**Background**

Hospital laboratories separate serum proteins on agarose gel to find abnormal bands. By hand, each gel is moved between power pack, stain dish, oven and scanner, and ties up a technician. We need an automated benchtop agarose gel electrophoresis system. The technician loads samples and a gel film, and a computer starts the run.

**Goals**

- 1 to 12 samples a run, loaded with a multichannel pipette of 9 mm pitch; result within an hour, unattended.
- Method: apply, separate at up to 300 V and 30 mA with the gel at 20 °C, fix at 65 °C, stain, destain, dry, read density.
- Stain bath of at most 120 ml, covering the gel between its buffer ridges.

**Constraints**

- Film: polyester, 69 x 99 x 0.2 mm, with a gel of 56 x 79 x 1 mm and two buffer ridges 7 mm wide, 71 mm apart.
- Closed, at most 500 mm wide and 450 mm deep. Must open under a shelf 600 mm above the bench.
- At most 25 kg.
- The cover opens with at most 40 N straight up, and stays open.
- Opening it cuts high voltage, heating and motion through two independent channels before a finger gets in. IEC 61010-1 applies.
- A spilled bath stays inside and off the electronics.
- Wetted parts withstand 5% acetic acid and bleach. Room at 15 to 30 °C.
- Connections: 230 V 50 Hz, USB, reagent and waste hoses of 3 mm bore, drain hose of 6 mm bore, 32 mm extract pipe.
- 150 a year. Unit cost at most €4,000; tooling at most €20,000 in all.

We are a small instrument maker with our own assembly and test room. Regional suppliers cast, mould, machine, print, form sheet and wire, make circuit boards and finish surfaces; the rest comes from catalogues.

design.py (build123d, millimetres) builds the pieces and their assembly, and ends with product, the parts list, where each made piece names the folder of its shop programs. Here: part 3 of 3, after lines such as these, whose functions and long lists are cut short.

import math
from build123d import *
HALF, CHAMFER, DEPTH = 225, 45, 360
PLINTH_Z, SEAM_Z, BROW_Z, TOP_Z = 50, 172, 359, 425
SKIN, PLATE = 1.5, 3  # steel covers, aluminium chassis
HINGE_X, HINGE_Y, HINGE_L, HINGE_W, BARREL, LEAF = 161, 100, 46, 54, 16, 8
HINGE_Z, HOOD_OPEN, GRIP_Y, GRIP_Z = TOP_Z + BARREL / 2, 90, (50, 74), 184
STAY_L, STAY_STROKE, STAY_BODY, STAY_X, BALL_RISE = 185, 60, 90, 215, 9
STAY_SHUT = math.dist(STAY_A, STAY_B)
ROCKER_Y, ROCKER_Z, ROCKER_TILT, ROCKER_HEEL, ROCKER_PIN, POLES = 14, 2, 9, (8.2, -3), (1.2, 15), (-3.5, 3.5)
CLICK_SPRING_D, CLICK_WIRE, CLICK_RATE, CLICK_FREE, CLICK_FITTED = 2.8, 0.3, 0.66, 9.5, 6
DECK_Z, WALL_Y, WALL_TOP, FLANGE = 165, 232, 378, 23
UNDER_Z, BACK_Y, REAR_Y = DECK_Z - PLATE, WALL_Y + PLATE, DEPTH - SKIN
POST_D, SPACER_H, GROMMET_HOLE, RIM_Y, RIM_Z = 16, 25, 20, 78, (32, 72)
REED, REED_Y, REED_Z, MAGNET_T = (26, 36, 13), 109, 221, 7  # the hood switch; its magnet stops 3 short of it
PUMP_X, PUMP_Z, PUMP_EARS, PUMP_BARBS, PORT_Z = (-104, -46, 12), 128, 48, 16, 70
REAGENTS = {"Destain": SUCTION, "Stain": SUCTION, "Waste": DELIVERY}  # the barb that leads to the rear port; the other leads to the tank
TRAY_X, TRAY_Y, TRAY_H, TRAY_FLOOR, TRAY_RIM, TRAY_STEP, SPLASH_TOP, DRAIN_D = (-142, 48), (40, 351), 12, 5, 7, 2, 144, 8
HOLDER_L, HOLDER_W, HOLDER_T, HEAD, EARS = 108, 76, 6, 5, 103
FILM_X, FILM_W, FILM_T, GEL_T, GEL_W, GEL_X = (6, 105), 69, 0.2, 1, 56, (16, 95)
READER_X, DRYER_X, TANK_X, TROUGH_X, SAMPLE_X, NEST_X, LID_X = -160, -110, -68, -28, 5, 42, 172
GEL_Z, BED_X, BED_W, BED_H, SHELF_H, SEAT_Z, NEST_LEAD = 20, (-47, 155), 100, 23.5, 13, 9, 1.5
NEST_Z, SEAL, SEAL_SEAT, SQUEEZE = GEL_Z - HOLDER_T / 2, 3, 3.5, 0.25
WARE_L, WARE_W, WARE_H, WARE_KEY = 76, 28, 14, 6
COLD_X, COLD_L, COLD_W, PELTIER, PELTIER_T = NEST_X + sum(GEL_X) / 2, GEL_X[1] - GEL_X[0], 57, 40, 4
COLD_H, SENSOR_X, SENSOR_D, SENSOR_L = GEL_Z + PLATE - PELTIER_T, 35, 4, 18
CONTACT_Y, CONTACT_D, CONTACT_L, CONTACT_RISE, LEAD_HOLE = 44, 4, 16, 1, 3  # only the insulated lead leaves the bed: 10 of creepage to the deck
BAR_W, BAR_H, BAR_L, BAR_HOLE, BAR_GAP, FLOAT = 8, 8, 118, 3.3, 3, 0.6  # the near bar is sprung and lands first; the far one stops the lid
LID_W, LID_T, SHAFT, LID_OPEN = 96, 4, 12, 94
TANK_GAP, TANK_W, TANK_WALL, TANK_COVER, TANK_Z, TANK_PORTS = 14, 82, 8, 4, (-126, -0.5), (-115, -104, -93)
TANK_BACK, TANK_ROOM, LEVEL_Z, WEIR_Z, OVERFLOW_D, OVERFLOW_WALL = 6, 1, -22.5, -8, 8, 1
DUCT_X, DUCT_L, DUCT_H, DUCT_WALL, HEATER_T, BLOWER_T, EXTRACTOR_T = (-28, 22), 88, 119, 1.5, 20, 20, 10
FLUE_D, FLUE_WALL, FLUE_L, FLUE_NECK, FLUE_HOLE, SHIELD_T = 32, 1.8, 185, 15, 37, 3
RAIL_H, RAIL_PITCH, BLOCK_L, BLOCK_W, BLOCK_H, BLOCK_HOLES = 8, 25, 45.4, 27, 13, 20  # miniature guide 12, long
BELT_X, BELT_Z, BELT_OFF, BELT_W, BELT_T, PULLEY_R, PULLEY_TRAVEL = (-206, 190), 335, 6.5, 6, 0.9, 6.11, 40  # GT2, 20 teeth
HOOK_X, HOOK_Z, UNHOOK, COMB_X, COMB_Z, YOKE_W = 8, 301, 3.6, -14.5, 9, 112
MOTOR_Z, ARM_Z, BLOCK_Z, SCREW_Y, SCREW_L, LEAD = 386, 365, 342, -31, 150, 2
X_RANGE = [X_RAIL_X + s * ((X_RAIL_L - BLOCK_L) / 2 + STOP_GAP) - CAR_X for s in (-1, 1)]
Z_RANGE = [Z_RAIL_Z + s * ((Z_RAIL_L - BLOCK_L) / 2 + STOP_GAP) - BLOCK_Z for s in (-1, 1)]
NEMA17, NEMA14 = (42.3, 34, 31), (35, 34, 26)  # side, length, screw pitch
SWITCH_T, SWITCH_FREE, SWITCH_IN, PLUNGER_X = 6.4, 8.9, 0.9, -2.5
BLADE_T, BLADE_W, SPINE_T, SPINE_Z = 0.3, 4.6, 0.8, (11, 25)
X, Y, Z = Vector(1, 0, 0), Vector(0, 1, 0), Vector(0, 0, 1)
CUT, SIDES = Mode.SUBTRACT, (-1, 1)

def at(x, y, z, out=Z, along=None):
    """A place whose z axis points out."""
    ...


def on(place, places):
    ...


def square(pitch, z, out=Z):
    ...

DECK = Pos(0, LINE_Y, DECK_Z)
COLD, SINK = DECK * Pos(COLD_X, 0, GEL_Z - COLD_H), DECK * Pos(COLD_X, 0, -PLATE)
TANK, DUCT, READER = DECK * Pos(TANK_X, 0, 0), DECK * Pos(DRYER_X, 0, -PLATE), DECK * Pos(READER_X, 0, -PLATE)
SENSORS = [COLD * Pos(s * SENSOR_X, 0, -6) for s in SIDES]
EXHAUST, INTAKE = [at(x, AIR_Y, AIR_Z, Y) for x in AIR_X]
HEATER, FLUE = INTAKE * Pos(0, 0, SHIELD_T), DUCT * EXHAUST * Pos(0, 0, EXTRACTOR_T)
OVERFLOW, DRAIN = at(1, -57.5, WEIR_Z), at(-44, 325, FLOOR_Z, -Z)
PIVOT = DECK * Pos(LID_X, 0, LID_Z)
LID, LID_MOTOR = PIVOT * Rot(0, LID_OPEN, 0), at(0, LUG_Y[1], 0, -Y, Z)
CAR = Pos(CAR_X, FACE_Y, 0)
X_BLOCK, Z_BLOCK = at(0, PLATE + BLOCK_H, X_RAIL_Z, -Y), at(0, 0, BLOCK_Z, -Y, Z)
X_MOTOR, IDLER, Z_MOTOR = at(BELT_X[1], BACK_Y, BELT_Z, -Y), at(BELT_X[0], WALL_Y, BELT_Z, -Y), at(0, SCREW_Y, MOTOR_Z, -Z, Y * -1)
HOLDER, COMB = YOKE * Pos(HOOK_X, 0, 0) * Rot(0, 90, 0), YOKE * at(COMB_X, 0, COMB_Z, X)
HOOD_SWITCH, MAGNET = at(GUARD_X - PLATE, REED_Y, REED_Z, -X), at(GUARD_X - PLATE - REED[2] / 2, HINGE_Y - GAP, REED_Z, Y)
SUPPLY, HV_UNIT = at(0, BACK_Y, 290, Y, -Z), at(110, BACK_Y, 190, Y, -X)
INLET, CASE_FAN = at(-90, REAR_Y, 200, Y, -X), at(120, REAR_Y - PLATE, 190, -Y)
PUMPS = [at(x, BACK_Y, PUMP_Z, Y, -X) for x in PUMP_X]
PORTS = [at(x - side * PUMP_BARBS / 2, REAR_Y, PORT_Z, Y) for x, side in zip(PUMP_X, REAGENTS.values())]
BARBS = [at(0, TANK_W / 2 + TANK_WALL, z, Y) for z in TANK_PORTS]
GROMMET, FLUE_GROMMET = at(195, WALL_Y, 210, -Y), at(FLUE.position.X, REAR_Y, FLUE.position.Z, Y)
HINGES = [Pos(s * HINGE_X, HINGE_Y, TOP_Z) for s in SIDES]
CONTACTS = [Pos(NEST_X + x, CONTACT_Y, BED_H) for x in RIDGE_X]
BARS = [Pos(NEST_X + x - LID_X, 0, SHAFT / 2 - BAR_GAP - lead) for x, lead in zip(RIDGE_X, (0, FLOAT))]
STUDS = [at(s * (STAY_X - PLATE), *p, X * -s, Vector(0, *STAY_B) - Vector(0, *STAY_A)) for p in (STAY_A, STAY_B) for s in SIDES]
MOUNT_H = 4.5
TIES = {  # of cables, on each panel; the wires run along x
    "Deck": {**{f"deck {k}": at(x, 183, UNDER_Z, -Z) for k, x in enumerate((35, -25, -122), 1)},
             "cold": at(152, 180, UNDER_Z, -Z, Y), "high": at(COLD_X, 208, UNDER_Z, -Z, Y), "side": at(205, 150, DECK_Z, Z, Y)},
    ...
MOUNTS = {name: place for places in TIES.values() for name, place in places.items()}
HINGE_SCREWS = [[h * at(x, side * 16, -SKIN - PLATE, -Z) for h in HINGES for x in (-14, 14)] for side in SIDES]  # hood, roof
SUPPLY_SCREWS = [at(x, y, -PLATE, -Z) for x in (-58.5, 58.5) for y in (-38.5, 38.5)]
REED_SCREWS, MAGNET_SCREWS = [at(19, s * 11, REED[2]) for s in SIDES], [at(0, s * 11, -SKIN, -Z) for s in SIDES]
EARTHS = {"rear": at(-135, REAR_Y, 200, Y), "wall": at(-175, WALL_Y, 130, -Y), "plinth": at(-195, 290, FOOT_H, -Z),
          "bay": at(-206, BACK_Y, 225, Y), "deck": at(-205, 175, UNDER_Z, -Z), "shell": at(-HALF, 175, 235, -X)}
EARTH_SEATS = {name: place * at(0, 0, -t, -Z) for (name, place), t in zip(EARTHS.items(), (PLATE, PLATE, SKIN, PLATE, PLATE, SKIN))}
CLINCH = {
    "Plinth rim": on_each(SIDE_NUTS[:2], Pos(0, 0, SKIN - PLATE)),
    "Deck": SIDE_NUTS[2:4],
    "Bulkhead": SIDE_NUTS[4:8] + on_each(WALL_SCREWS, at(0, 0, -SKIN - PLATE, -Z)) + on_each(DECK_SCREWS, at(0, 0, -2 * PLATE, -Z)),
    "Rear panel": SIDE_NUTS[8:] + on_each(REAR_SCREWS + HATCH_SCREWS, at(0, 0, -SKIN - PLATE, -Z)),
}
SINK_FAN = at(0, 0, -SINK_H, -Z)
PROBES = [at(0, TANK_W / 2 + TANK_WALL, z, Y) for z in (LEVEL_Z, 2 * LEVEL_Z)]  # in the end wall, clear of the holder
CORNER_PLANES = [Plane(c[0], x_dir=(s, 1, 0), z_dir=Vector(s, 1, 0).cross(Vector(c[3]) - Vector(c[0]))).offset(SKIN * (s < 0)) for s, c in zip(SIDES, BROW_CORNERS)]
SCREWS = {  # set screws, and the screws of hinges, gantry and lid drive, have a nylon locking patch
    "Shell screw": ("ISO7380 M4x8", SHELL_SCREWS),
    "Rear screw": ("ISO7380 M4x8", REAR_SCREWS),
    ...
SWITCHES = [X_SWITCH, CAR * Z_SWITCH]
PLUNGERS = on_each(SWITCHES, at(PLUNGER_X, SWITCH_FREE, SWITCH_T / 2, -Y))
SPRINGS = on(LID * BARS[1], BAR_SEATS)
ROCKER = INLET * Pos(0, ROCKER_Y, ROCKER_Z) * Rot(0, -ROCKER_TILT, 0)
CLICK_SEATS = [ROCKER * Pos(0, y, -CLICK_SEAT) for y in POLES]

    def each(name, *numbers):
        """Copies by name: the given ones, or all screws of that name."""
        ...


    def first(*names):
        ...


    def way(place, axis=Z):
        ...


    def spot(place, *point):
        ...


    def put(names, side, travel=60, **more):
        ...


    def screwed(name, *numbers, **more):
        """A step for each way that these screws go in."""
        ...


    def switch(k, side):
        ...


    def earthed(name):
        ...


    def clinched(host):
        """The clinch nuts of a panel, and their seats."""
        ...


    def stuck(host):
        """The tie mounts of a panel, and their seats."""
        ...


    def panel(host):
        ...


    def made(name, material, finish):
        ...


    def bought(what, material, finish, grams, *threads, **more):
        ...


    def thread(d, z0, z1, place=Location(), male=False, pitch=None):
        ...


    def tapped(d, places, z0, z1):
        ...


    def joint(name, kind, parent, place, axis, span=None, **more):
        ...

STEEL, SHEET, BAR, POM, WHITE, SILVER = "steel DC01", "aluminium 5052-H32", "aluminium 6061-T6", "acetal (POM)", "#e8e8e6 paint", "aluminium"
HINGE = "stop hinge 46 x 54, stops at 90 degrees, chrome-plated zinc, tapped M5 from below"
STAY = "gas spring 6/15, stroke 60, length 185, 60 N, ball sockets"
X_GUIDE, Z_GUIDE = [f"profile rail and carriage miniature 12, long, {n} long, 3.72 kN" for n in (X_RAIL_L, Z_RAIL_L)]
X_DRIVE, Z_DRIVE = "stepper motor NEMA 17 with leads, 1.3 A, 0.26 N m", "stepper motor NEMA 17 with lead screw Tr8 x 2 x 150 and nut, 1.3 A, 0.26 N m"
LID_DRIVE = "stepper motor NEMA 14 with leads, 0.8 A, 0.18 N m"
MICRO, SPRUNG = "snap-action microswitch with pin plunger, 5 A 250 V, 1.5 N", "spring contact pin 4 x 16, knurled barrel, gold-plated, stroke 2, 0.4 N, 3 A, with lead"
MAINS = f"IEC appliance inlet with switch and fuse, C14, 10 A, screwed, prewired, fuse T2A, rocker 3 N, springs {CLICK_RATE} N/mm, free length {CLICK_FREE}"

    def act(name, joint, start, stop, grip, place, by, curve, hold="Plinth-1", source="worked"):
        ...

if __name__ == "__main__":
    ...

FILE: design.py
    def hook(x, z, seconds, **more):
        return {"move": {"pulley": (x - TANK_X) * 360 / PULLEY_TRAVEL, "lead screw": (z - HOOK_Z) * 360 / LEAD, **more}, "seconds": seconds}

    def laying(angle):
        """The hooks follow an arc that keeps the holder's toe in the corner of the nest, down and up again, so that it leaves plumb and still."""
        sin, cos, half = math.sin(math.radians(angle)), math.cos(math.radians(angle)), HOLDER_T / 2
        chord = 0.25 * (angle < 90)  # what a straight step cuts off the arc
        return hook(NEST_X + HOLDER_L * (1 - sin) - half * cos, DECK_Z + NEST_Z + half * sin + HOLDER_L * cos + chord, 0.07, **{"holder.turn": angle})

    HOOD_LOAD = ["Gas spring tube-1", "Gas spring tube-2", "weight", *[[f"Rod seal-{k}", f"Gas spring rod-{k}"] for k in (1, 2)]]
    CLICKS = [[f"Rocker plunger-{k}", f"Contact blade-{k}"] for k in (1, 2)]
    LAYING, OVER_NEST = [laying(7.5 * k) for k in range(13)], NEST_X + HOLDER_L - HOLDER_T / 2

    # Wiring and hoses

    def plugs(*references, **more):
        return {ref: {"board": "Controller-1", "ref": ref, "keyed": "numbered sleeve", **more} for ref in references}

    def end(copy, by, place, point, out, **more):
        """A wire end at a point of a unit, in that unit's frame."""
        return {"on": copy, "by": by, "at": spot(place, *point), "out": way(place, out), **more}

    def ties(d, *names):
        return {name: {"tie": f"Tie mount-{list(MOUNTS).index(name) + 1}", "at": spot(MOUNTS[name], 0, 0, MOUNT_H + d / 2), "along": way(MOUNTS[name], X)} for name in names}

    def wires(plug, pin, unit, size, amps, *nets):
        """Wires from a plug's pins, from this one on, to a unit's."""
        colours = ["red", "black"] if len(nets) == 2 else ["red", "black", "blue", "green", "yellow", "white"]
        return [[net, f"{plug}.{pin + k}", f"{unit}.{k + 1}", f"{size} {colours[k]}", amps] for k, net in enumerate(nets)]

    def earth(name, out):
        seat = EARTH_SEATS[name]
        return {"on": f"Earth stud-{list(EARTHS).index(name) + 1}", "by": "ring M4", "at": spot(seat, 0, 0, 3.7), "out": list(out), "row": way(seat)}

    def bonds(*pairs, kind=""):
        return [["PE", a, b, f"0.75 mm2 {kind}green-yellow"] for a, b in pairs]

    def branches(hold, *runs):
        return [[hold, length, to] for to, length in runs]

    def coils(plug, unit, k, size="AWG24"):
        return wires(plug, 1, unit, size, 1, *[f"M{k}{lead}" for lead in "ABCD"])

    def contacts(k):
        return end(f"Switch-{k}", "solder", SWITCHES[k - 1], (-3.6, -9.3, SWITCH_T / 2), -Y, row=way(SWITCHES[k - 1], X), pitch=8.8)

    def hose(name, pump, side, other, length):
        barb = end(f"Pump-{pump + 1}", "fitting", PUMPS[pump], (side * PUMP_BARBS / 2, -27, 14), -Y)
        return {"name": name, "after": "@rear", "ends": {"pump": barb, "far": other}, "runs": [["pump", length, "far"]], "cables": [{"kind": "silicone hose", "d": 5, "from": "pump", "to": "far"}]}

    HARNESSES = [
        {"name": "Mains", "after": "@rear",
         "ends": {"inlet": end("Mains inlet-1", "spade 4.8", INLET, (0, 14, -28), -Z, row=way(INLET, X), pitch=14), "earth": end("Mains inlet-1", "spade 4.8", INLET, (0, -11.5, -28), -Z),
                  "stud": earth("rear", Z), "wall": earth("wall", -Z), "plinth": earth("plinth", -Y), "supply": end("Power supply-1", "ferrule", SUPPLY, (79.5, 9, 14), X, row=list(X), pitch=9.5)},
         "runs": [["inlet", 130, "supply"], ["earth", 85, "stud"], ["stud", 115, "rear 6", 140, "supply"], ["stud", 95, "rear 5", 150, "wall"], ["wall", 115, "plinth"]], "holds": ties(2.5, "rear 5", "rear 6"),
         "wires": [["L", "inlet.1", "supply.1", "0.75 mm2 brown", 0.8], ["N", "inlet.2", "supply.2", "0.75 mm2 blue", 0.8],
                   *bonds(("earth.1", "stud.1"), ("stud.1", "supply.3"), ("stud.1", "wall.1"), ("wall.1", "plinth.1"))]},
        {"name": "Deck earth", "after": "Deck screw-4", "ends": {"bay": earth("bay", -Z), "deck": earth("deck", Y)}, "runs": [["bay", 70, "deck"]], "wires": bonds(("bay.1", "deck.1"))},
        {"name": "Shell earth", "after": "@cover", "ends": {"deck": earth("deck", -Y), "shell": earth("shell", -Y)}, "runs": [["deck", 85, "shell"]], "wires": bonds(("deck.1", "shell.1"))},
        {"name": "Hood earth", "after": "Roof screw-4", "runs": [["hood", 90, [-110, HINGE_Y, 395], "roof"]], "wires": bonds(("roof.1", "hood.1"), kind="flex "),
         "ends": {name.lower(): {"on": f"{name} screw-2", "by": "ring M5", "at": spot(seats[1], 0, 0, 0), "out": list(X), "row": list(-Z)} for name, seats in zip(("Hood", "Roof"), HINGE_SCREWS)}},
        {"name": "24 V", "after": "Board screw-6", "ends": {**plugs("J1"), "supply": end("Power supply-1", "ferrule", SUPPLY, (79.5, -24, 14), X, row=list(-X), pitch=9.5)},
         "holds": ties(5, "wall 3"), "runs": [["supply", 65, "wall 3", 140, "J1"]], "wires": wires("J1", 1, "supply", "AWG18", 6, "VIN", "GND")},
        {"name": "Module feed", "after": "Board screw-6", "ends": {**plugs("J12"), "module": end("High-voltage module-1", "lead", HV_UNIT, (-22, -20, 13), -Y)},
         "runs": [["module", 130, "J12"]], "wires": wires("J12", 1, "module", "AWG24", 0.5, "SAFE", "GND", "HV_SET", "HV_AMPS")},
        *[{"name": net, "after": "@deck", "holds": ties(4 * k - 2, "high"),
           "ends": {"module": end("High-voltage module-1", "solder", HV_UNIT, (30 - 10 * k, -20, 13), -Y), "contact": end(f"Contact barrel-{k}", "lead", DECK * CONTACTS[k - 1], (0, 0, -CONTACT_L), -Z)},
           "runs": [["module", 90, [COLD_X, BACK_Y, 130 - 5 * k], "high"], ["high", 95, spot(DECK * CONTACTS[k - 1], 0, 22, -45), "contact"]],
           "wires": [[net, "module.1", "contact.1", f"AWG24 {colour} 600 V", 0.03]]} for k, net, colour in ((1, "HV-", "black"), (2, "HV+", "red"))],
        {"name": "Deck", "after": "@deck",
         "ends": {**plugs("J8", "J10", "J11"), "lamp": {"board": "Lamp board-1", "ref": "J1"}, "detector": {"board": "Detector board-1", "ref": "J1"},
                  **{f"peltier {k}": end("Peltier module-1", "lead", SINK, (SENSOR_X, s * 17, -6), -Z) for k, s in zip((1, 2), SIDES)},
                  "sensor": end("Plate sensor-1", "lead", SENSORS[0], (0, 0, 0), -Z), "cut-out": end("Plate cut-out-1", "lead", SENSORS[1], (0, 0, 0), -Z),
                  "sink fan": end("Cooling fan-2", "lead", SINK * SINK_FAN, (30, -18, 20), X), "heater": end("Dryer heater-1", "lead", DUCT * HEATER, (-10, -20, 10), -Y),
                  "dryer fan": end("Dryer fan-1", "lead", DUCT * HEATER, (0, -20, HEATER_T + 5), -Y), "exhaust fan": end("Exhaust fan-1", "lead", DUCT * EXHAUST, (10, -20, 5), -Y),
                  **{f"probe {k}": end(f"Level probe-{k}", "lead", TANK * PROBES[k - 1], (0, 0, 5), Z) for k in (1, 2)}},
         "holds": {"fork": {"at": [122, 250, 105], "along": list(-Y)}, **ties(7, "deck 1", "deck 2", "deck 3"), **ties(3.5, "cold")},
         "runs": [*branches("fork", ("J8", 60), ("J10", 60), ("J11", 55), ("cold", 100), ("deck 1", 135)),
                  *branches("cold", ("peltier 1", 110), ("peltier 2", 85), ("cut-out", 90), ("sink fan", 90)),
                  *branches("deck 1", ("sensor", 105), ("deck 2", 62)), *branches("deck 2", ("probe 1", 60), ("probe 2", 70), ("deck 3", 100)),
                  *branches("deck 3", ("heater", 80), ("dryer fan", 85), ("exhaust fan", 110), ("lamp", 80), ("detector", 60))],
         "wires": [["PEL_A", "J8.1", "cut-out.1", "AWG22 red", 2], ["PEL_FUSED", "cut-out.2", "peltier 2.1", "AWG22 red", 2], ["PEL_B", "J8.2", "peltier 1.1", "AWG22 black", 2],
                   *wires("J8", 3, "heater", "AWG22", 2.1, "GUARDED", "HEATER"), *wires("J8", 5, "dryer fan", "AWG26", 0.13, "AUX", "DRY_FAN"),
                   *wires("J8", 7, "sink fan", "AWG26", 0.1, "AUX", "FANS"), *wires("J8", 9, "exhaust fan", "AWG26", 0.05, "AUX", "FANS"),
                   *wires("J10", 1, "lamp", "AWG26", 0.01, "AUX>+24V", "LAMP"), *wires("J10", 3, "detector", "AWG26", 0.01, "+5V", "GND", "SEL0", "SEL1", "SEL2", "LIGHT"),
                   *wires("J11", 1, "sensor", "AWG26", 0.01, "TEMP", "GND"), ["LEVEL", "J11.3", "probe 1.1", "AWG24 white"], ["GND", "J11.4", "probe 2.1", "AWG24 black"]]},
        {"name": "Pumps", "after": "Board screw-6", "holds": ties(4, "pumps 1", "pumps 2", "pumps 3"),
         "ends": {**plugs("J7", fitted_in_place=True), **{f"pump {k + 1}": end(f"Pump-{k + 1}", "lead", PUMPS[k], (-13.75, 0, -38), -X) for k in range(3)}},
         "runs": [*[[f"pump {k}", 50, f"pumps {k}"] for k in (1, 2, 3)], ["pumps 1", 60, "pumps 2", 60, "pumps 3", 120, "J7"]],
         "wires": [*wires("J7", 1, "pump 2", "AWG24", 0.25, "STAIN_A", "STAIN_B"), *wires("J7", 3, "pump 1", "AWG24", 0.25, "AUX", "DESTAIN"), *wires("J7", 5, "pump 3", "AWG24", 0.25, "AUX", "WASTE")]},
        {"name": "Traverse motor", "after": "Traverse motor screw-4", "ends": {**plugs("J4"), "motor": end("Traverse motor-1", "lead", X_MOTOR, (0, -NEMA17[0] / 2, -28), -Y)},
         "holds": ties(3.5, "wall 2", "wall 4"), "runs": [["J4", 120, "wall 4", 105, "wall 2", 65, "motor"]], "wires": coils("J4", "motor", 1)},
        {"name": "Lid and switches", "after": "Switch screw-2",
         "ends": {**plugs("J5", fitted_in_place=True), "lid": end("Lid motor-1", "lead", PIVOT * LID_MOTOR, (0, -NEMA14[0] / 2, -20), -Y), "home": contacts(1),
                  "hood": end("Hood switch-1", "lead", HOOD_SWITCH, (8, REED[1] / 2, REED[2] / 2), Y)},
         "holds": {**ties(5, "wall 1"), **ties(3, "side"), "fork": {"at": spot(GROMMET, 0, 0, 14), "along": list(-Y)}},
         "runs": [["J5", 125, "wall 1", 90, "fork", 85, "side", 55, "hood"], *branches("fork", ("lid", 45), ("home", 45))],
         "wires": [*coils("J5", "lid", 2), *wires("J5", 5, "home", "AWG26", 0.01, "HOME_X", "GND"), *wires("J5", 8, "hood", "AWG26", 0.03, "AUX", "HOOD_1", "HOOD_2", "GND")]},
        {"name": "Carriage", "after": "@rear", "ends": {**plugs("J6"), "motor": end("Lift motor-1", "lead", CAR * Z_MOTOR, (0, -NEMA17[0] / 2, -24), -Y), "home": contacts(2)},
         "holds": {**ties(4.5, "rear 1", "rear 2", "rear 3", "rear 4"), **{f"tongue {k}": {"tie": "Carriage-1", "at": spot(CAR, 48, y, MOTOR_Z + 2.25), "along": list(Y)} for k, y in ((1, 10), (2, 64))}},
         "runs": [["motor", 65, "tongue 1"], ["home", 95, spot(CAR, 34, -27, MOTOR_Z), "tongue 1"], {"via": ["tongue 1", 55, "tongue 2", 330, [0, 320, 250], "rear 1"], "cover": "braid"},
                  ["rear 1", 95, "rear 2", 142, "rear 3", 137, "rear 4", 110, "J6"]],
         "wires": [*coils("J6", "motor", 3, "AWG26 flex"), *wires("J6", 5, "home", "AWG26 flex", 0.01, "HOME_Z", "GND")]},
        {"name": "Case fan", "after": "@rear", "ends": {**plugs("J9"), "fan": end("Cooling fan-1", "lead", CASE_FAN, (15, -30, 12), -Y)},
         "runs": [["fan", 115, "J9"]], "wires": wires("J9", 1, "fan", "AWG26", 0.1, "AUX", "FANS")},
        *[hose(f"{name} port hose", k, side, end(f"Reagent port-{k + 1}", "fitting", PORTS[k], (0, 0, -15), -Z), 118) for k, (name, side) in enumerate(REAGENTS.items())],
        *[hose(f"{name} tank hose", k, -side, end(f"Tank barb-{3 - k}", "fitting", TANK * BARBS[2 - k], (0, 0, 11), Z), (110, 105, 155)[k]) for k, (name, side) in enumerate(REAGENTS.items())],
    ]

    product = {
        "name": "Automated agarose gel electrophoresis system",
        "yearly": 150,
        "pieces": {
            **made("Plinth", STEEL, "#4b4d4f paint"), **made("Shell", STEEL, WHITE), **made("Roof", STEEL, WHITE),
            **made("Hood", STEEL, WHITE), **made("Hood corner", STEEL, WHITE), **made("Window", "acrylic", "#08080a plastic"),
            **made("Hood bar", STEEL, "zinc steel"), **made("Roof bar", STEEL, "zinc steel"), **made("Plinth rim", STEEL, "#4b4d4f paint"), **made("Pump hatch", SHEET, SILVER),
            **made("Deck", SHEET, "light grey paint"), **made("Bulkhead", SHEET, SILVER), **made("Rear panel", SHEET, SILVER), **made("Post", BAR, SILVER),
            **made("Carriage", SHEET, SILVER), **made("Lift arm", SHEET, SILVER), **made("Belt clamp", "PA12", "black plastic"),
            **{k: v for name in ("Yoke", "Comb spine", "Comb blades", "Trunnion", "Thick trunnion") for k, v in made(name, "stainless steel 316", "stainless steel").items()},
            **{k: v for name in ("Stain tank", "Tank cover", "Overflow pipe", "Flue", "Drip tray", "Splash wall") for k, v in made(name, "PP", "light grey plastic").items()},
            **made("Gel holder", "PVDF", "white plastic"), **made("Bed", "PP", "black plastic"), **made("Guide plate", "PP", "black plastic"), **made("Plate seal", "silicone", "red rubber"),
            **made("Sample plate", "PP", "white plastic"), **made("Wash trough", "PP", "white plastic"),
            **made("Cold plate", BAR, "dark grey anodised aluminium"), **made("Heat sink", "aluminium 6063-T6", SILVER),
            **made("Lid bracket", SHEET, SILVER), **made("Lid shaft", BAR, SILVER), **made("Electrode lid", "PP", "white plastic"), **made("Electrode", "graphite", "graphite"),
            **made("Electrode spring", "stainless steel 304", "stainless steel"), **made("Dryer duct", "PA12", "grey plastic"), **made("Flue socket", "PA12", "grey plastic"),
            **made("Heat shield", "phenolic laminate", "brown plastic"), **made("Reader block", BAR, "black anodised aluminium"), **made("Slit mask", "stainless steel 304", "stainless steel"),
            **made("Controller", "FR4", "green plastic"), **made("Lamp board", "FR4", "green plastic"), **made("Detector board", "FR4", "green plastic"),
            **{name: {"bought": standard} for name, (standard, seats) in SCREWS.items()},
            **{name: {"bought": SCREWS[name][0], "material": "stainless steel 316", "finish": "stainless steel"} for name in ("Post screw", "Tank screw", "Duct screw", "Reader screw", "Tray screw", "Lid screw", "Yoke screw", "Peltier screw")},
            "Electrode screw": bought("PEEK cap screw M3 x 20", "PEEK", "beige plastic", 0.25, thread(3, 0, -20, male=True)),
            "Electrode nut": bought("self-locking plastic nut M3", "PA6", "white plastic", 0.1, thread(3, 0, 4)),
            "Electrode spacer": bought("spacer sleeve 3.2 x 6 x 3, plastic", "PA6", "white plastic", 0.07),
            "Level probe": bought("stainless level electrode M3 x 9, with lead and thread sealant", "stainless steel 316", "stainless steel", 1.6, thread(3, 0, -9, male=True)),
            "Foot nut": {"bought": "CLINCH M6"}, "Earth nut": {"bought": "ISO4032 M4"}, "Idler nut": {"bought": "ISO4032 M4"}, "Switch nut": {"bought": "ISO4032 M2"}, "Switch washer": {"bought": "ISO7089 M2"},
            "Stud nut": {"bought": "ISO7040 M6"}, "Fan nut": {"bought": "ISO10511 M4"}, "Port nut": {"bought": "ISO4035 M6"}, "Clinch nut": {"bought": "CLINCH M4"}, "Lid pin": {"bought": "ISO2338 5x16"},
            "Earth washer": bought("toothed lock washer M4", "spring steel", "zinc steel", 0.1),
            "Foot": bought("rubber foot with stud 24 x 25, M6 x 15 with locking patch, 25 kg", "rubber", "black rubber", 20, thread(6, 0, 15, male=True)),
            "Bumper": bought("self-adhesive rubber bumper strip 16 x 3 x 340", "rubber EPDM", "black rubber", 19),
            "Hot label": bought("self-adhesive polycarbonate label with hot-surface symbol, triangle of 25", "PC", "#f5c400 plastic", 0.06),
            "Hood switch": bought("coded magnetic safety switch 36 x 26 x 13, two reed channels, 24 V 0.4 A, makes at 5 mm, breaks by 10, IP67, with lead", "PBT", "red plastic", 25),
            "Hood magnet": bought("coded actuator for the safety switch, 36 x 13 x 7, tapped M3", "PBT", "red plastic", 10, *tapped(3, MAGNET_SCREWS, -SKIN, -MAGNET_T)),
            "Tie mount": bought("self-adhesive cable tie mount 19 x 19", "PA6", "white plastic", 0.7),
            "Grommet": bought("rubber grommet for a 20 mm hole, 20 x 15, 3 mm panel", "rubber", "black rubber", 2),
            "Flue grommet": bought("rubber grommet for a 37 mm hole, 37 x 31.5, 3 mm panel", "rubber EPDM", "black rubber", 4),
            "Hinge fixed leaf": bought(HINGE, "zinc", "chrome", 75, *tapped(5, on(HINGES[0].inverse(), HINGE_SCREWS[1][:2]), -4.5, -11)),
            "Hinge moving leaf": bought(HINGE, "zinc", "chrome", 70, *tapped(5, on(HINGES[0].inverse(), HINGE_SCREWS[0][:2]), -4.5, -11)),
            "Ball stud": bought(STAY, "steel", "zinc steel", 6, thread(6, 0, -10, male=True)),
            "Gas spring tube": bought(STAY, "steel", "black paint", 50), "Gas spring rod": bought(STAY, "steel", "chrome", 26), "Rod seal": bought(STAY, "rubber NBR", "black rubber", 0.05),
            "Board spacer": bought("hexagon standoff M3 x 25, tapped through", "brass", "nickel", 4, thread(3, 0, SPACER_H)),
            "Stop post": bought("round standoff 6 x 12, male M3", "stainless steel 303", "stainless steel", 3, thread(3, 0, -5, male=True)),
            "Guide pin": bought("round standoff 6 x 15, male M3", "stainless steel 316", "stainless steel", 3.6, thread(3, 0, -5, male=True)),
            "Power supply": bought("enclosed power supply 24 V 150 W, 6.5 A, 159 x 97 x 30", "aluminium", SILVER, 480, *tapped(3, SUPPLY_SCREWS, -PLATE, -PLATE - 2.5)),
            "High-voltage module": bought("potted DC-DC converter 24 V to 0-300 V, 30 mA, 9 W, with current monitor and bleed resistor", "epoxy", "black plastic", 90),
            "Mains inlet": bought(MAINS, "PA6", "black plastic", 30), "Mains rocker": bought(MAINS, "PC", "red plastic", 1.5),
            "Rocker spring": bought(MAINS, "spring steel", "steel", 0.04), "Rocker plunger": bought(MAINS, "PA6", "white plastic", 0.04), "Contact blade": bought(MAINS, "brass", "silver", 0.23),
            "Cooling fan": bought("axial fan 60 x 60 x 25, 24 V 2 W, 38 m3/h", "PBT", "black plastic", 64),  # the case fan blows in, so that air goes from the boards to the wet side; fans and pumps are one piece each
            "Dryer fan": bought("axial fan 40 x 40 x 20, 24 V 3 W, 20 m3/h, 150 Pa", "PBT", "black plastic", 35),
            "Exhaust fan": bought("axial fan 40 x 40 x 10, 24 V 1 W, 11 m3/h, potted, IP68", "PBT", "black plastic", 18),
            "Dryer heater": bought("PTC air heater 40 x 40 x 20, 24 V 50 W, in an insulating frame, with thermostat and thermal fuse", "PPS", "black plastic", 40),
            "Pump": bought("peristaltic pump 24 V 5 W, 80 ml/min, silicone tube, barbs for 3 mm hose, with leads", "PP", "blue plastic", 110),
            "Reagent port": bought("bulkhead hose connector M6, barbs for 3 mm hose", "PP", "white plastic", 1, thread(6, 0, -7, male=True)),
            "Tank barb": bought("hose barb fitting M5, hose 3 mm, with sealant", "PP", "white plastic", 0.5, thread(5, 0, -6, male=True)),
            "Drain elbow": bought("elbow hose fitting M8, hose 6 mm, with sealant", "PP", "white plastic", 1.5, thread(DRAIN_D, 0, -TRAY_FLOOR, male=True)),
            "Peltier module": bought("sealed Peltier module 40 x 40 x 4, 24 V 48 W", "alumina", "white ceramic", 25),
            "Plate sensor": bought("NTC thermistor probe 10 k, 4 x 18", "stainless steel 304", "stainless steel", 1),
            "Plate cut-out": bought("thermal fuse 85 C 5 A, insulated, 4 x 18", "ceramic", "white ceramic", 1),

            "Contact barrel": bought(SPRUNG, "brass", "gold", 1.2), "Contact plunger": bought(SPRUNG, "brass", "gold", 0.3),
            "Switch": bought(MICRO, "PBT", "black plastic", 1.6), "Switch plunger": bought(MICRO, "PBT", "red plastic", 0.02),
            "Lid motor": bought(LID_DRIVE, "steel", "black paint", 170, *tapped(3, square(NEMA14[2], 0), 0, -4.5)),
            "Lid motor shaft": bought(LID_DRIVE, "stainless steel 303", "ground steel", 8),
            "Lid bush": bought("flanged plain bush 5 x 7 x 5, flange 11, plastic", POM, "beige plastic", 0.2),
            "Traverse motor": bought(X_DRIVE, "steel", "black paint", 216, *tapped(3, square(NEMA17[2], 0), 0, -4.5)),
            "Traverse motor shaft": bought(X_DRIVE, "stainless steel 303", "ground steel", 8),
            "Lift motor": bought(Z_DRIVE, "steel", "black paint", 214, *tapped(3, square(NEMA17[2], 0), 0, -4.5)),
            "Lead screw": bought(Z_DRIVE, "stainless steel 304", "rolled steel", 55, thread(8, 31, SCREW_L + 27.9, male=True, pitch=LEAD)),
            "Lead nut": bought(Z_DRIVE, "brass", "brass", 14, thread(8, -1.5, 13.5, pitch=LEAD), *tapped(3, [Pos(s * 8, 0, 0) for s in SIDES], 0, 3.5)),
            "Traverse rail": bought(X_GUIDE, "hardened steel", "ground steel", 234), "Lift rail": bought(Z_GUIDE, "hardened steel", "ground steel", 114),
            "Traverse block": bought(X_GUIDE, "hardened steel", "ground steel", 54, *tapped(3, square(BLOCK_HOLES, BLOCK_H), 0, -3.5)),
            "Lift block": bought(Z_GUIDE, "hardened steel", "ground steel", 54, *tapped(3, square(BLOCK_HOLES, BLOCK_H), 0, -3.5)),
            "Pulley": bought("GT2 timing pulley with one set screw, 20 teeth, bore 5", "aluminium", SILVER, 6, thread(3, 0, -5.5, at(8, 0, 14.5, X))),
            "Idler": bought("idler pulley GT2, 20 teeth, on ball bearings, bore 5", "aluminium", SILVER, 5),
            "Idler screw": bought("shoulder screw 5 x 10, M4, 12.9", "steel", "black steel", 4, thread(4, 0, -8, male=True)),
            "Idler spacer": bought("spacer sleeve 4.2 x 8 x 1.5", "brass", "brass", 0.5),
            "Belt": bought("timing belt GT2, 6 wide, endless, 832 long", "rubber", "black rubber", 6, flexible=True),
            "Gel film": bought("agarose gel on polyester film, with buffer ridges", "agarose gel on PET", "#cfe0ee plastic", 8, prop=True),
            "Blotter": bought("blotting pad 10 x 60 x 3", "paper", "white felt", 0.4),
        },
        "bodies": {
            "frame": first("Plinth"),
            "hood": first("Hood", "Window", "Hood bar", "Hood magnet") + each("Magnet screw") + each("Hood corner", 1, 2) + each("Hinge moving leaf", 1, 2) + each("Ball stud", 1, 2) + each("Stud nut", 1, 2) + each("Hood screw"),
            **{f"stay {k}": each("Gas spring tube", k) + each("Rod seal", k) for k in (1, 2)}, **{f"stay rod {k}": each("Gas spring rod", k) for k in (1, 2)},
            "pulley": first("Traverse motor shaft", "Pulley", "Pulley set screw"), "idler": first("Idler"),
            "traverse": first("Carriage", "Traverse block", "Belt clamp", "Lift rail", "Lift motor") + each("Stop post", 3, 4, 5) + each("Switch", 2) + each("Switch screw", 3, 4) + each("Switch washer", 3, 4) + each("Switch nut", 3, 4)
            + each("Carriage screw") + each("Clamp screw") + each("Lift rail screw") + each("Lift motor screw"),
            "lead screw": first("Lead screw"),
            "lift": first("Lift arm", "Lift block", "Lead nut", "Yoke") + each("Stop post", 6) + each("Arm screw") + each("Nut screw") + each("Yoke screw"),
            "comb": first("Comb blades") + each("Comb spine", 1, 2),
            "holder": first("Gel holder", "Trunnion", "Thick trunnion"), "film": first("Gel film"),
            "lid": first("Lid shaft", "Lid motor shaft", "Lid pin", "Electrode lid", "Shaft set screw", "Electrode") + each("Lid screw")
            + each("Electrode screw") + each("Electrode nut", 1, 2, 3, 4) + each("Electrode spacer", 1, 2) + each("Electrode spring", 1, 2),
            "electrode": each("Electrode", 2),
            "samples": first("Sample plate"), "trough": first("Wash trough", "Blotter"), "rocker": first("Mains rocker") + each("Rocker spring", 1, 2),
            **{f"rocker plunger {k}": each("Rocker plunger", k) for k in (1, 2)},
            **{f"switch {k}": each("Switch plunger", k) for k in (1, 2)}, **{f"contact {k}": each("Contact plunger", k) for k in (1, 2)},
        },
        "joins": [
            *[["Hood-1", corner, "weld"] for corner in each("Hood corner", 1, 2)], ["Shell-1", "Roof-1", "weld"],  # TIG, ground flush; so are the open seams within hood and plinth
            ["Plinth rim-1", "Plinth-1", "weld"],  # spot welds
            *[[spine, "Comb blades-1", "weld"] for spine in each("Comb spine", 1, 2)],  # laser, tight all round
            ["Stain tank-1", "Tank cover-1", "weld"], ["Overflow pipe-1", "Stain tank-1", "weld"], ["Splash wall-1", "Drip tray-1", "weld"],  # hot gas
            ["Flue grommet-1", "Rear panel-1", "snap"], ["Flue-1", "Flue grommet-1", "press"], ["Plate seal-1", "Bed-1", "press"], ["Guide plate-1", "Deck-1", "rests"],
            ["Window-1", "Hood-1", "glue"],  # on a thin elastic bed that takes up the acrylic's swelling
            ["Slit mask-1", "Reader block-1", "glue"], ["Plate sensor-1", "Cold plate-1", "glue"], ["Plate cut-out-1", "Cold plate-1", "glue"],
            ["Bumper-1", "Deck-1", "glue"], ["Hot label-1", "Deck-1", "glue"], *[[nut, "Plinth-1", "press"] for nut in each("Foot nut", 1, 2)], ["Grommet-1", "Bulkhead-1", "snap"],
            *[[mount, f"{host}-1", "glue"] for host in TIES for mount, seat in stuck(host)],
            *[[pin, "Gel holder-1", "press"] for pin in first("Trunnion", "Thick trunnion")], *[[pin, "Bed-1", "press"] for pin in each("Contact barrel", 1, 2)],
            *[[nut, f"{host}-1", "press"] for host in CLINCH for nut, seat in clinched(host)], ["Lid pin-1", "Lid shaft-1", "press"], ["Lid bush-1", "Lid bracket-1", "press"], ["Blotter-1", "Wash trough-1", "rests"],
        ],
        "joints": [
            joint("hood", "hinge", "frame", (0, HINGE_Y, HINGE_Z), -X, [0, HOOD_OPEN], holds_by=["Gas spring tube-1", "Gas spring rod-1"]),
            *[joint(f"stay {k}", "hinge", "hood", spot(STUDS[k - 1], 0, 0, BALL_RISE), X) for k in (1, 2)],  # ball joints at both ends, which turn in one plane
            *[joint(f"stay rod {k}", "slide", f"stay {k}", spot(STUDS[k + 1], 0, 0, BALL_RISE), way(STUDS[0], X), [STAY_L - STAY_STROKE - STAY_SHUT, STAY_L - STAY_SHUT]) for k in (1, 2)],
            joint("pulley", "hinge", "frame", X_MOTOR.position, -Y, [v * 360 / PULLEY_TRAVEL for v in X_RANGE]), joint("idler", "hinge", "frame", IDLER.position, -Y),
            joint("traverse", "slide", "frame", (CAR * X_BLOCK).position, X, X_RANGE),
            joint("lead screw", "hinge", "traverse", (CAR * Z_MOTOR).position, -Z, [v * 360 / LEAD for v in Z_RANGE]),
            joint("lift", "slide", "traverse", (CAR * Z_BLOCK).position, Z, Z_RANGE, holds_by=["Lead nut-1", "Lead screw-1"]),
            joint("lid", "hinge", "frame", PIVOT.position, -Y, [0, LID_OPEN]),  # open, it leans past centre on its stop
            joint("electrode", "slide", "lid", (LID * BARS[1]).position, way(LID), [0, 2 * FLOAT]),
            # Holder, film, comb, plate and trough come right out, and their ranges are only the first of that way
            # The holder swings freely on its trunnions; its toe in the nest tips it, and it stays there when the hooks drop away
            joint("holder", "turn-slide", "lift", HOLDER.position, Z, {"slide": [0, UNHOOK], "turn": [0, 90]}, about=list(-Y), lifts_off=True, holds_by="hand", after={"hood": HOOD_OPEN}),
            joint("film", "slide", "holder", spot(HOLDER, 55, 0, 0), Z, [0, 60], lifts_off=True, holds_by="hand", after={"hood": HOOD_OPEN}),
            joint("comb", "slide", "lift", COMB.position, Z, [0, 6], lifts_off=True, holds_by="hand", after={"hood": HOOD_OPEN}),
            *[joint(name, "slide", "frame", spot(DECK, x, 0, SEAT_Z), Z, [0, 3], lifts_off=True, holds_by="hand", after={"hood": HOOD_OPEN}) for name, x in (("samples", SAMPLE_X), ("trough", TROUGH_X))],
            joint("rocker", "hinge", "frame", ROCKER.position, way(INLET, Y), [0, 2 * ROCKER_TILT], holds_by=CLICKS[0]),
            *[joint(f"rocker plunger {k}", "slide", "rocker", seat.position, way(seat), [0, 1]) for k, seat in enumerate(CLICK_SEATS, 1)],
            *[joint(f"switch {k}", "slide", parent, PLUNGERS[k - 1].position, way(PLUNGERS[k - 1]), [0, 1]) for k, parent in ((1, "frame"), (2, "traverse"))],
            *[joint(f"contact {k}", "slide", "frame", (DECK * CONTACTS[k - 1]).position, -Z, [0, 2]) for k in (1, 2)],
        ],
        "loops": [{"between": [f"stay rod {k}", "frame"], "at": spot(STUDS[k + 1], 0, 0, BALL_RISE), "axis": list(X)} for k in (1, 2)],
        "couples": [
            {"follows": "idler", "drive": "pulley", "between": first("Idler", "Pulley"), "belt": "Belt-1"},
            {"follows": "traverse", "drive": "pulley", "ratio": PULLEY_TRAVEL / 360, "between": first("Belt clamp", "Pulley"), "belt": "Belt-1"},
            {"follows": "lift", "drive": "lead screw", "ratio": LEAD / 360, "between": first("Lead nut", "Lead screw")},
        ],
        "followers": [
            *[{"joint": f"switch {k}", "between": [f"Switch plunger-{k}", dog], "toward": -1} for k, dog in ((1, "Stop post-5"), (2, "Stop post-6"))],
            {"joint": "electrode", "between": ["Electrode-2", "Bed-1"], "toward": -1},
            *[{"joint": f"contact {k}", "between": [f"Contact plunger-{k}", f"Electrode-{k}"], "toward": -1} for k in (1, 2)],
            *[{"joint": f"rocker plunger {k}", "between": pair, "toward": -1} for k, pair in enumerate(CLICKS, 1)],
        ],
        "springs": [
            *[{"copy": f"Electrode spring-{k}", "from": ["electrode", spot(seat, 0, 0, 0)], "to": ["lid", spot(seat, 0, 0, BAR_GAP + FLOAT)]} for k, seat in enumerate(SPRINGS, 1)],
            *[{"copy": f"Rocker spring-{k}", "from": [f"rocker plunger {k}", spot(seat, 0, 0, 0)], "to": ["rocker", spot(seat, 0, 0, CLICK_FITTED)]} for k, seat in enumerate(CLICK_SEATS, 1)],
        ],
        "stops": [
            {"joint": "hood", "at": 0, "between": first("Hood", "Bumper")}, {"joint": "hood", "at": HOOD_OPEN, "between": first("Hinge moving leaf", "Hinge fixed leaf")},
            *[{"joint": "traverse", "at": v, "between": ["Traverse block-1", f"Stop post-{k}"]} for k, v in zip((1, 2), X_RANGE)],
            *[{"joint": "lift", "at": v, "between": ["Lift block-1", f"Stop post-{k}"]} for k, v in zip((3, 4), Z_RANGE)],
            {"joint": "lid", "at": 0, "between": ["Electrode lid-1", "Stop post-7"]}, {"joint": "lid", "at": LID_OPEN, "between": first("Electrode", "Bed")},
            {"joint": "electrode", "at": 0, "between": ["Electrode-2", "Electrode screw-3"]}, {"joint": "film", "at": 0, "between": first("Gel film", "Gel holder")},
            *[{"joint": "rocker", "at": v, "between": first("Mains rocker", "Mains inlet")} for v in (0, 2 * ROCKER_TILT)],
        ],
        "order": [
            {"put": first("Plinth")}, put("Plinth rim", Z), *panel("Plinth rim")[1:], put(each("Foot nut", 1, 2), Z, 20), put(each("Post", 1, 2), Z), put(each("Foot", 1, 2, 3, 4), -Z, 20),
            {"group": "tray", "steps": [{"put": first("Drip tray")}, put("Splash wall", Z)]}, put("@tray", Z), *screwed("Tray screw"), put("Drain elbow", -Z, 10),
            *earthed("plinth"), {"group": "bulkhead", "steps": panel("Bulkhead") + earthed("wall")}, put("@bulkhead", Z), *screwed("Bulkhead screw"), put("Grommet", -Y, 10),
            put(each("Pump", 1, 2, 3), Y), *screwed("Pump screw"), put("Power supply", Y), *screwed("Supply screw"), put("High-voltage module", Y), *screwed("Module screw"),
            put(each("Board spacer", *range(1, 7)), Z), *screwed("Spacer screw"), put("Controller", Z), *screwed("Board screw"),
            {"group": "tank", "steps": [{"put": first("Stain tank")}, put("Tank cover", -X), put(each("Tank barb", 1, 2, 3), Y), put(each("Level probe", 1, 2), Y), put("Overflow pipe", -Z, 20)]},
            {"group": "dryer", "steps": [{"put": first("Dryer duct")}, put("Heat shield", Y), put("Dryer heater", Y), put("Dryer fan", Y), *screwed("Dryer screw"),
                                         put("Exhaust fan", Y), put("Flue socket", Y), *screwed("Flue screw")]},
            {"group": "reader", "steps": [{"put": first("Reader block")}, put("Slit mask", X), put("Detector board", X), put("Lamp board", -X), *screwed("Card screw")]},
            {"group": "cold plate", "steps": [{"put": first("Cold plate")}, put(first("Plate sensor", "Plate cut-out"), -Z)]},
            {"group": "bed", "steps": [{"put": first("Bed")}, *[put([f"Contact barrel-{k}", f"Contact plunger-{k}"], Z) for k in (1, 2)]]},
            {"group": "lid", "steps": [
                {"put": first("Lid bracket")}, put("Lid bush", Y, 10), put("Lid shaft", Z), put("Lid pin", -Y, 20), put(first("Lid motor", "Lid motor shaft"), Y), *screwed("Lid motor screw"),
                *screwed("Shaft set screw"), put("Electrode lid", way(LID)), *screwed("Lid screw"), put("Stop post-7", -Y, 10), put(each("Electrode spacer", 1, 2) + each("Electrode spring", 1, 2), way(LID, -Z)),
                put(each("Electrode", 1, 2), way(LID, -Z)), *screwed("Electrode screw"), put(each("Electrode nut", 1, 2, 3, 4), way(LID), 10)]},
            {"group": "deck", "steps": [
                *panel("Deck"), *earthed("deck"), put("Hood switch", -X), *screwed("Hood switch screw"),
                put("Heat sink", -Z), *screwed("Sink screw"), put("Peltier module", Z), put("@cold plate", Z), *screwed("Peltier screw"),
                put("Cooling fan-2", -Z), *screwed("Sink fan screw"), put("@bed", Z), *screwed("Bed screw"), put("Plate seal", Z, 15), put("@lid", Z), *screwed("Bracket screw"),
                put("@tank", -Z), *screwed("Tank screw"), put("@reader", -Z), *screwed("Reader screw"), put("@dryer", -Z), *screwed("Duct screw"),
                put("Bumper", -Y, 10), put("Hot label", Z, 10), put(each("Guide pin", 1, 2), Z, 10)]},
            {"put": ["@deck"], "path": [[0, 0, 1], [0, -21, 0], [0, 0, 300]]}, *earthed("bay"), *screwed("Deck screw"), *screwed("Post screw"),
            put(first("Traverse rail", "Traverse block"), -Y), *screwed("Traverse rail screw", 1, 2, 4, 5, 6), *screwed("Traverse rail screw", 3, aside={"Traverse block-1": [60, 0, 0]}), put(each("Stop post", 1, 2), -Y, 10),
            *switch(1, -Y),
            put(first("Traverse motor", "Traverse motor shaft"), Y), *screwed("Traverse motor screw"), put("Pulley", -Y, 30), *screwed("Pulley set screw"),
            put("Idler spacer", -Y, 20), put("Idler", -Y, 20), put("Idler screw", -Y, 25), put("Idler nut", Y, 10), {"put": first("Belt"), "in_place": "threaded"},  # slipped over both wheels, and tightened by the motor
            {"group": "carriage", "steps": [
                {"put": first("Carriage")}, put(first("Lift rail", "Lift block"), -Y), *screwed("Lift rail screw", 1, 2, 3), *screwed("Lift rail screw", 4, aside={"Lift block-1": [0, 0, -50]}),
                put(each("Stop post", 3, 4), -Y, 10), put("Stop post-5", Y, 10), put("Belt clamp", Y), *screwed("Clamp screw", aside={"Lift block-1": [0, 0, -60]}),
                *switch(2, -Y)]},
            put("@carriage", -Y), *screwed("Carriage screw"), put(first("Lift motor", "Lead screw", "Lead nut"), Z, 160), *screwed("Lift motor screw"),
            {"group": "arm", "steps": [{"put": first("Lift arm")}, put("Stop post-6", Y, 10)]},
            {"put": ["@arm"], "path": [[0, 0, -135], [0, -40, 0]]}, *screwed("Arm screw"), *screwed("Nut screw"), put("Yoke", -Z, 20), *screwed("Yoke screw"),
            {"group": "rear", "steps": [
                *panel("Rear panel"), put(first("Mains inlet", "Mains rocker") + each("Rocker spring", 1, 2) + sum(CLICKS, []), Y), *screwed("Inlet screw"), *earthed("rear"),
                put("Cooling fan-1", -Y), *screwed("Fan screw"), put(each("Fan nut", 1, 2, 3, 4), -Y, 10),
                put(each("Reagent port", 1, 2, 3), Y, 20), put(each("Port nut", 1, 2, 3), -Y, 15), put("Flue grommet", Y, 10)]},
            {"put": ["@rear"], "path": [[0, 0, 22], [0, 100, 0]]}, *screwed("Rear screw"), put("Flue", Y, FLUE_L), put("Pump hatch", Y), *screwed("Hatch screw"),
            *[{"group": bar.lower(), "steps": [{"put": first(bar)}, *[put(f"{name}-{k}", way(STUDS[k - 1], side), 15) for k in studs for name, side in (("Ball stud", Z), ("Stud nut", -Z))]]}
              for bar, studs in (("Hood bar", (1, 2)), ("Roof bar", (3, 4)))],
            {"group": "hood", "steps": [
                {"put": first("Hood")}, *[put(f"Hood corner-{k}", p.z_dir * s, 20) for k, s, p in zip((1, 2), SIDES, CORNER_PLANES)],
                {"put": first("Window"), "path": [[-3, 5, 0], [0, 0, -160]]}, put("Hood magnet", Y), *screwed("Magnet screw"),
                put("@hood bar", Y), *[put([f"Hinge fixed leaf-{k}", f"Hinge moving leaf-{k}"], Z) for k in (1, 2)], *screwed("Hood screw")]},
            {"group": "cover", "steps": [
                {"put": first("Shell")}, put("Roof", Z), put("@hood", -Y, 130), {"put": ["@roof bar"], "path": [[0, 0, -3], [0, 40, 0], [0, 0, -400]]}, *screwed("Roof screw"), *earthed("shell"),
                *[put([f"Gas spring tube-{k}", f"Gas spring rod-{k}", f"Rod seal-{k}"], X * -s, 20) for k, s in zip((1, 2), SIDES)]]},
            {"group": "comb", "steps": [{"put": first("Comb spine")}, put("Comb blades", -X), put("Comb spine-2", -X)]},
            {"group": "holder", "steps": [{"put": first("Gel holder")}, put("Trunnion", -Y), put("Thick trunnion", Y), put("Gel film", Z, 115)]},
            put("Guide plate", Z, 20), put("@comb", Z, 14.5), {"put": ["@holder"], "path": [[0, 0, UNHOOK], [40, 0, 0]]}, put(first("Sample plate", "Wash trough"), Z, 20), put("Blotter", Z, 20),  # the user loads these through the open hood
            put("@cover", Z, 400), *screwed("Shell screw"),
        ],
        "harnesses": HARNESSES,
        "fills": [{"in": "Stain tank-1", "of": "water", "litres": 0.09}],  # stain or destain, in dilute acid, and only during those steps
        "spec": {
            "size": [2 * HALF, FLUE.position.Y + FLUE_NECK + FLUE_L, TOP_Z + BARREL], "grams": 19000, "volts": 230, "watts": 150, "hot": {"Dryer heater-1": 90, "Cold plate-1": 65},
            "mates": [["Sample plate-1", "pitch 9"]], "meets": ["water", "5% acetic acid", "bleach"], "range_c": [15, 65],
            "wetted": first("Sample plate", "Wash trough", "Comb blades", "Comb spine", "Gel holder", "Bed", "Plate seal", "Guide plate", "Stain tank", "Tank cover", "Tank barb", "Level probe",
                            "Reagent port", "Overflow pipe", "Dryer duct", "Drip tray", "Drain elbow"),
            "flows": [{"of": "water", "bar": 0.02, "in": spot(TANK, 0, 0, -5), "out": spot(TANK * BARBS[0], 0, 0, 9), "bore": 2},
                      {"of": "water", "bar": 0.001, "in": spot(TANK, 0, -TANK_W / 2 - 2, WEIR_Z + 2.5), "out": spot(TANK * OVERFLOW, 0, 0, TANK_Z[0] - WEIR_Z + 2), "bore": 4}],
            "work": [{"drive": "pulley", "by": "motor", "out": "traverse", "travel": 310, "newtons": 5, "rated": 200},
                     {"drive": "lead screw", "by": "motor", "out": "lift", "travel": 128, "newtons": 5, "rated": 200},  # both driven at 1 A
                     {"drive": "lid", "by": "motor", "out": "lid", "travel": LID_OPEN, "newtons": 45, "rated": 135}],  # driven at 0.6 A
            "acts": [
                act("switch on", "rocker", 0, 2 * ROCKER_TILT, "Mains rocker-1", spot(ROCKER, 7, 0, 2.9), each("Rocker spring", 1, 2) + CLICKS, [[0, 3], [7, 2.3], [9, 0.7], [11, -0.8], [18, -1.5]]),
                act("lift the hood", "hood", 0, HOOD_OPEN, "Hood-1", [SKIN / 2 - HALF, GRIP_Y[0], GRIP_Z - 6], HOOD_LOAD, [[0, 1.6], [10, -2.4], [30, -8.5], [60, -11.9], [90, -10.6]]),
                act("slide the film into its holder", "film", 60, 0, "Gel film-1", spot(HOLDER, FILM_X[0] + 3, 0, FILM_T), ["weight"], [[60, -0.08], [0, -0.08]], "Gel holder-1"),
                act("lift the gel holder off its hooks", "holder.slide", 0, UNHOOK, "Gel holder-1", spot(HOLDER, 60, -HOLDER_W / 2, 0), ["weight"], [[0, 0.4], [UNHOOK, 0.4]]),
                act("lift the comb out", "comb", 0, 6, "Comb spine-1", spot(COMB, 0, SPINE_Z[1] + 6, BLADE_T / 2 + SPINE_T), ["weight"], [[0, 0.35], [6, 0.35]]),
                act("lift the sample plate out", "samples", 0, 3, "Sample plate-1", spot(DECK, SAMPLE_X, WARE_L / 2, SEAT_Z + 11), ["weight"], [[0, 0.25], [3, 0.25]]),
                act("lift the wash trough out", "trough", 0, 3, "Wash trough-1", spot(DECK, TROUGH_X, -WARE_L / 2, SEAT_Z + 10), ["weight"], [[0, 0.2], [3, 0.2]]),
                act("shut the hood", "hood", HOOD_OPEN, 0, "Hood-1", [0, 0, SEAM_Z + 15], HOOD_LOAD, [[90, 14.2], [60, 16.1], [30, 11.8], [10, 4], [0, -0.9]]),
            ],
        },
        "show": [
            {"move": {"hood": HOOD_OPEN}, "seconds": 0.7}, hook(OVER_NEST, HOOK_Z, 0.5), *LAYING,
            {"move": {"lid": LID_OPEN}, "seconds": 0.6}, {"move": {"lid": 0}, "seconds": 0.5}, *LAYING[-2::-1], hook(OVER_NEST, HOOK_Z, 0.1),
            *[hook(x, z, 0.3) for x in (TANK_X, DRYER_X, READER_X) for z in (HOOK_Z, DECK_Z + 12, HOOK_Z)],
        ],
    }
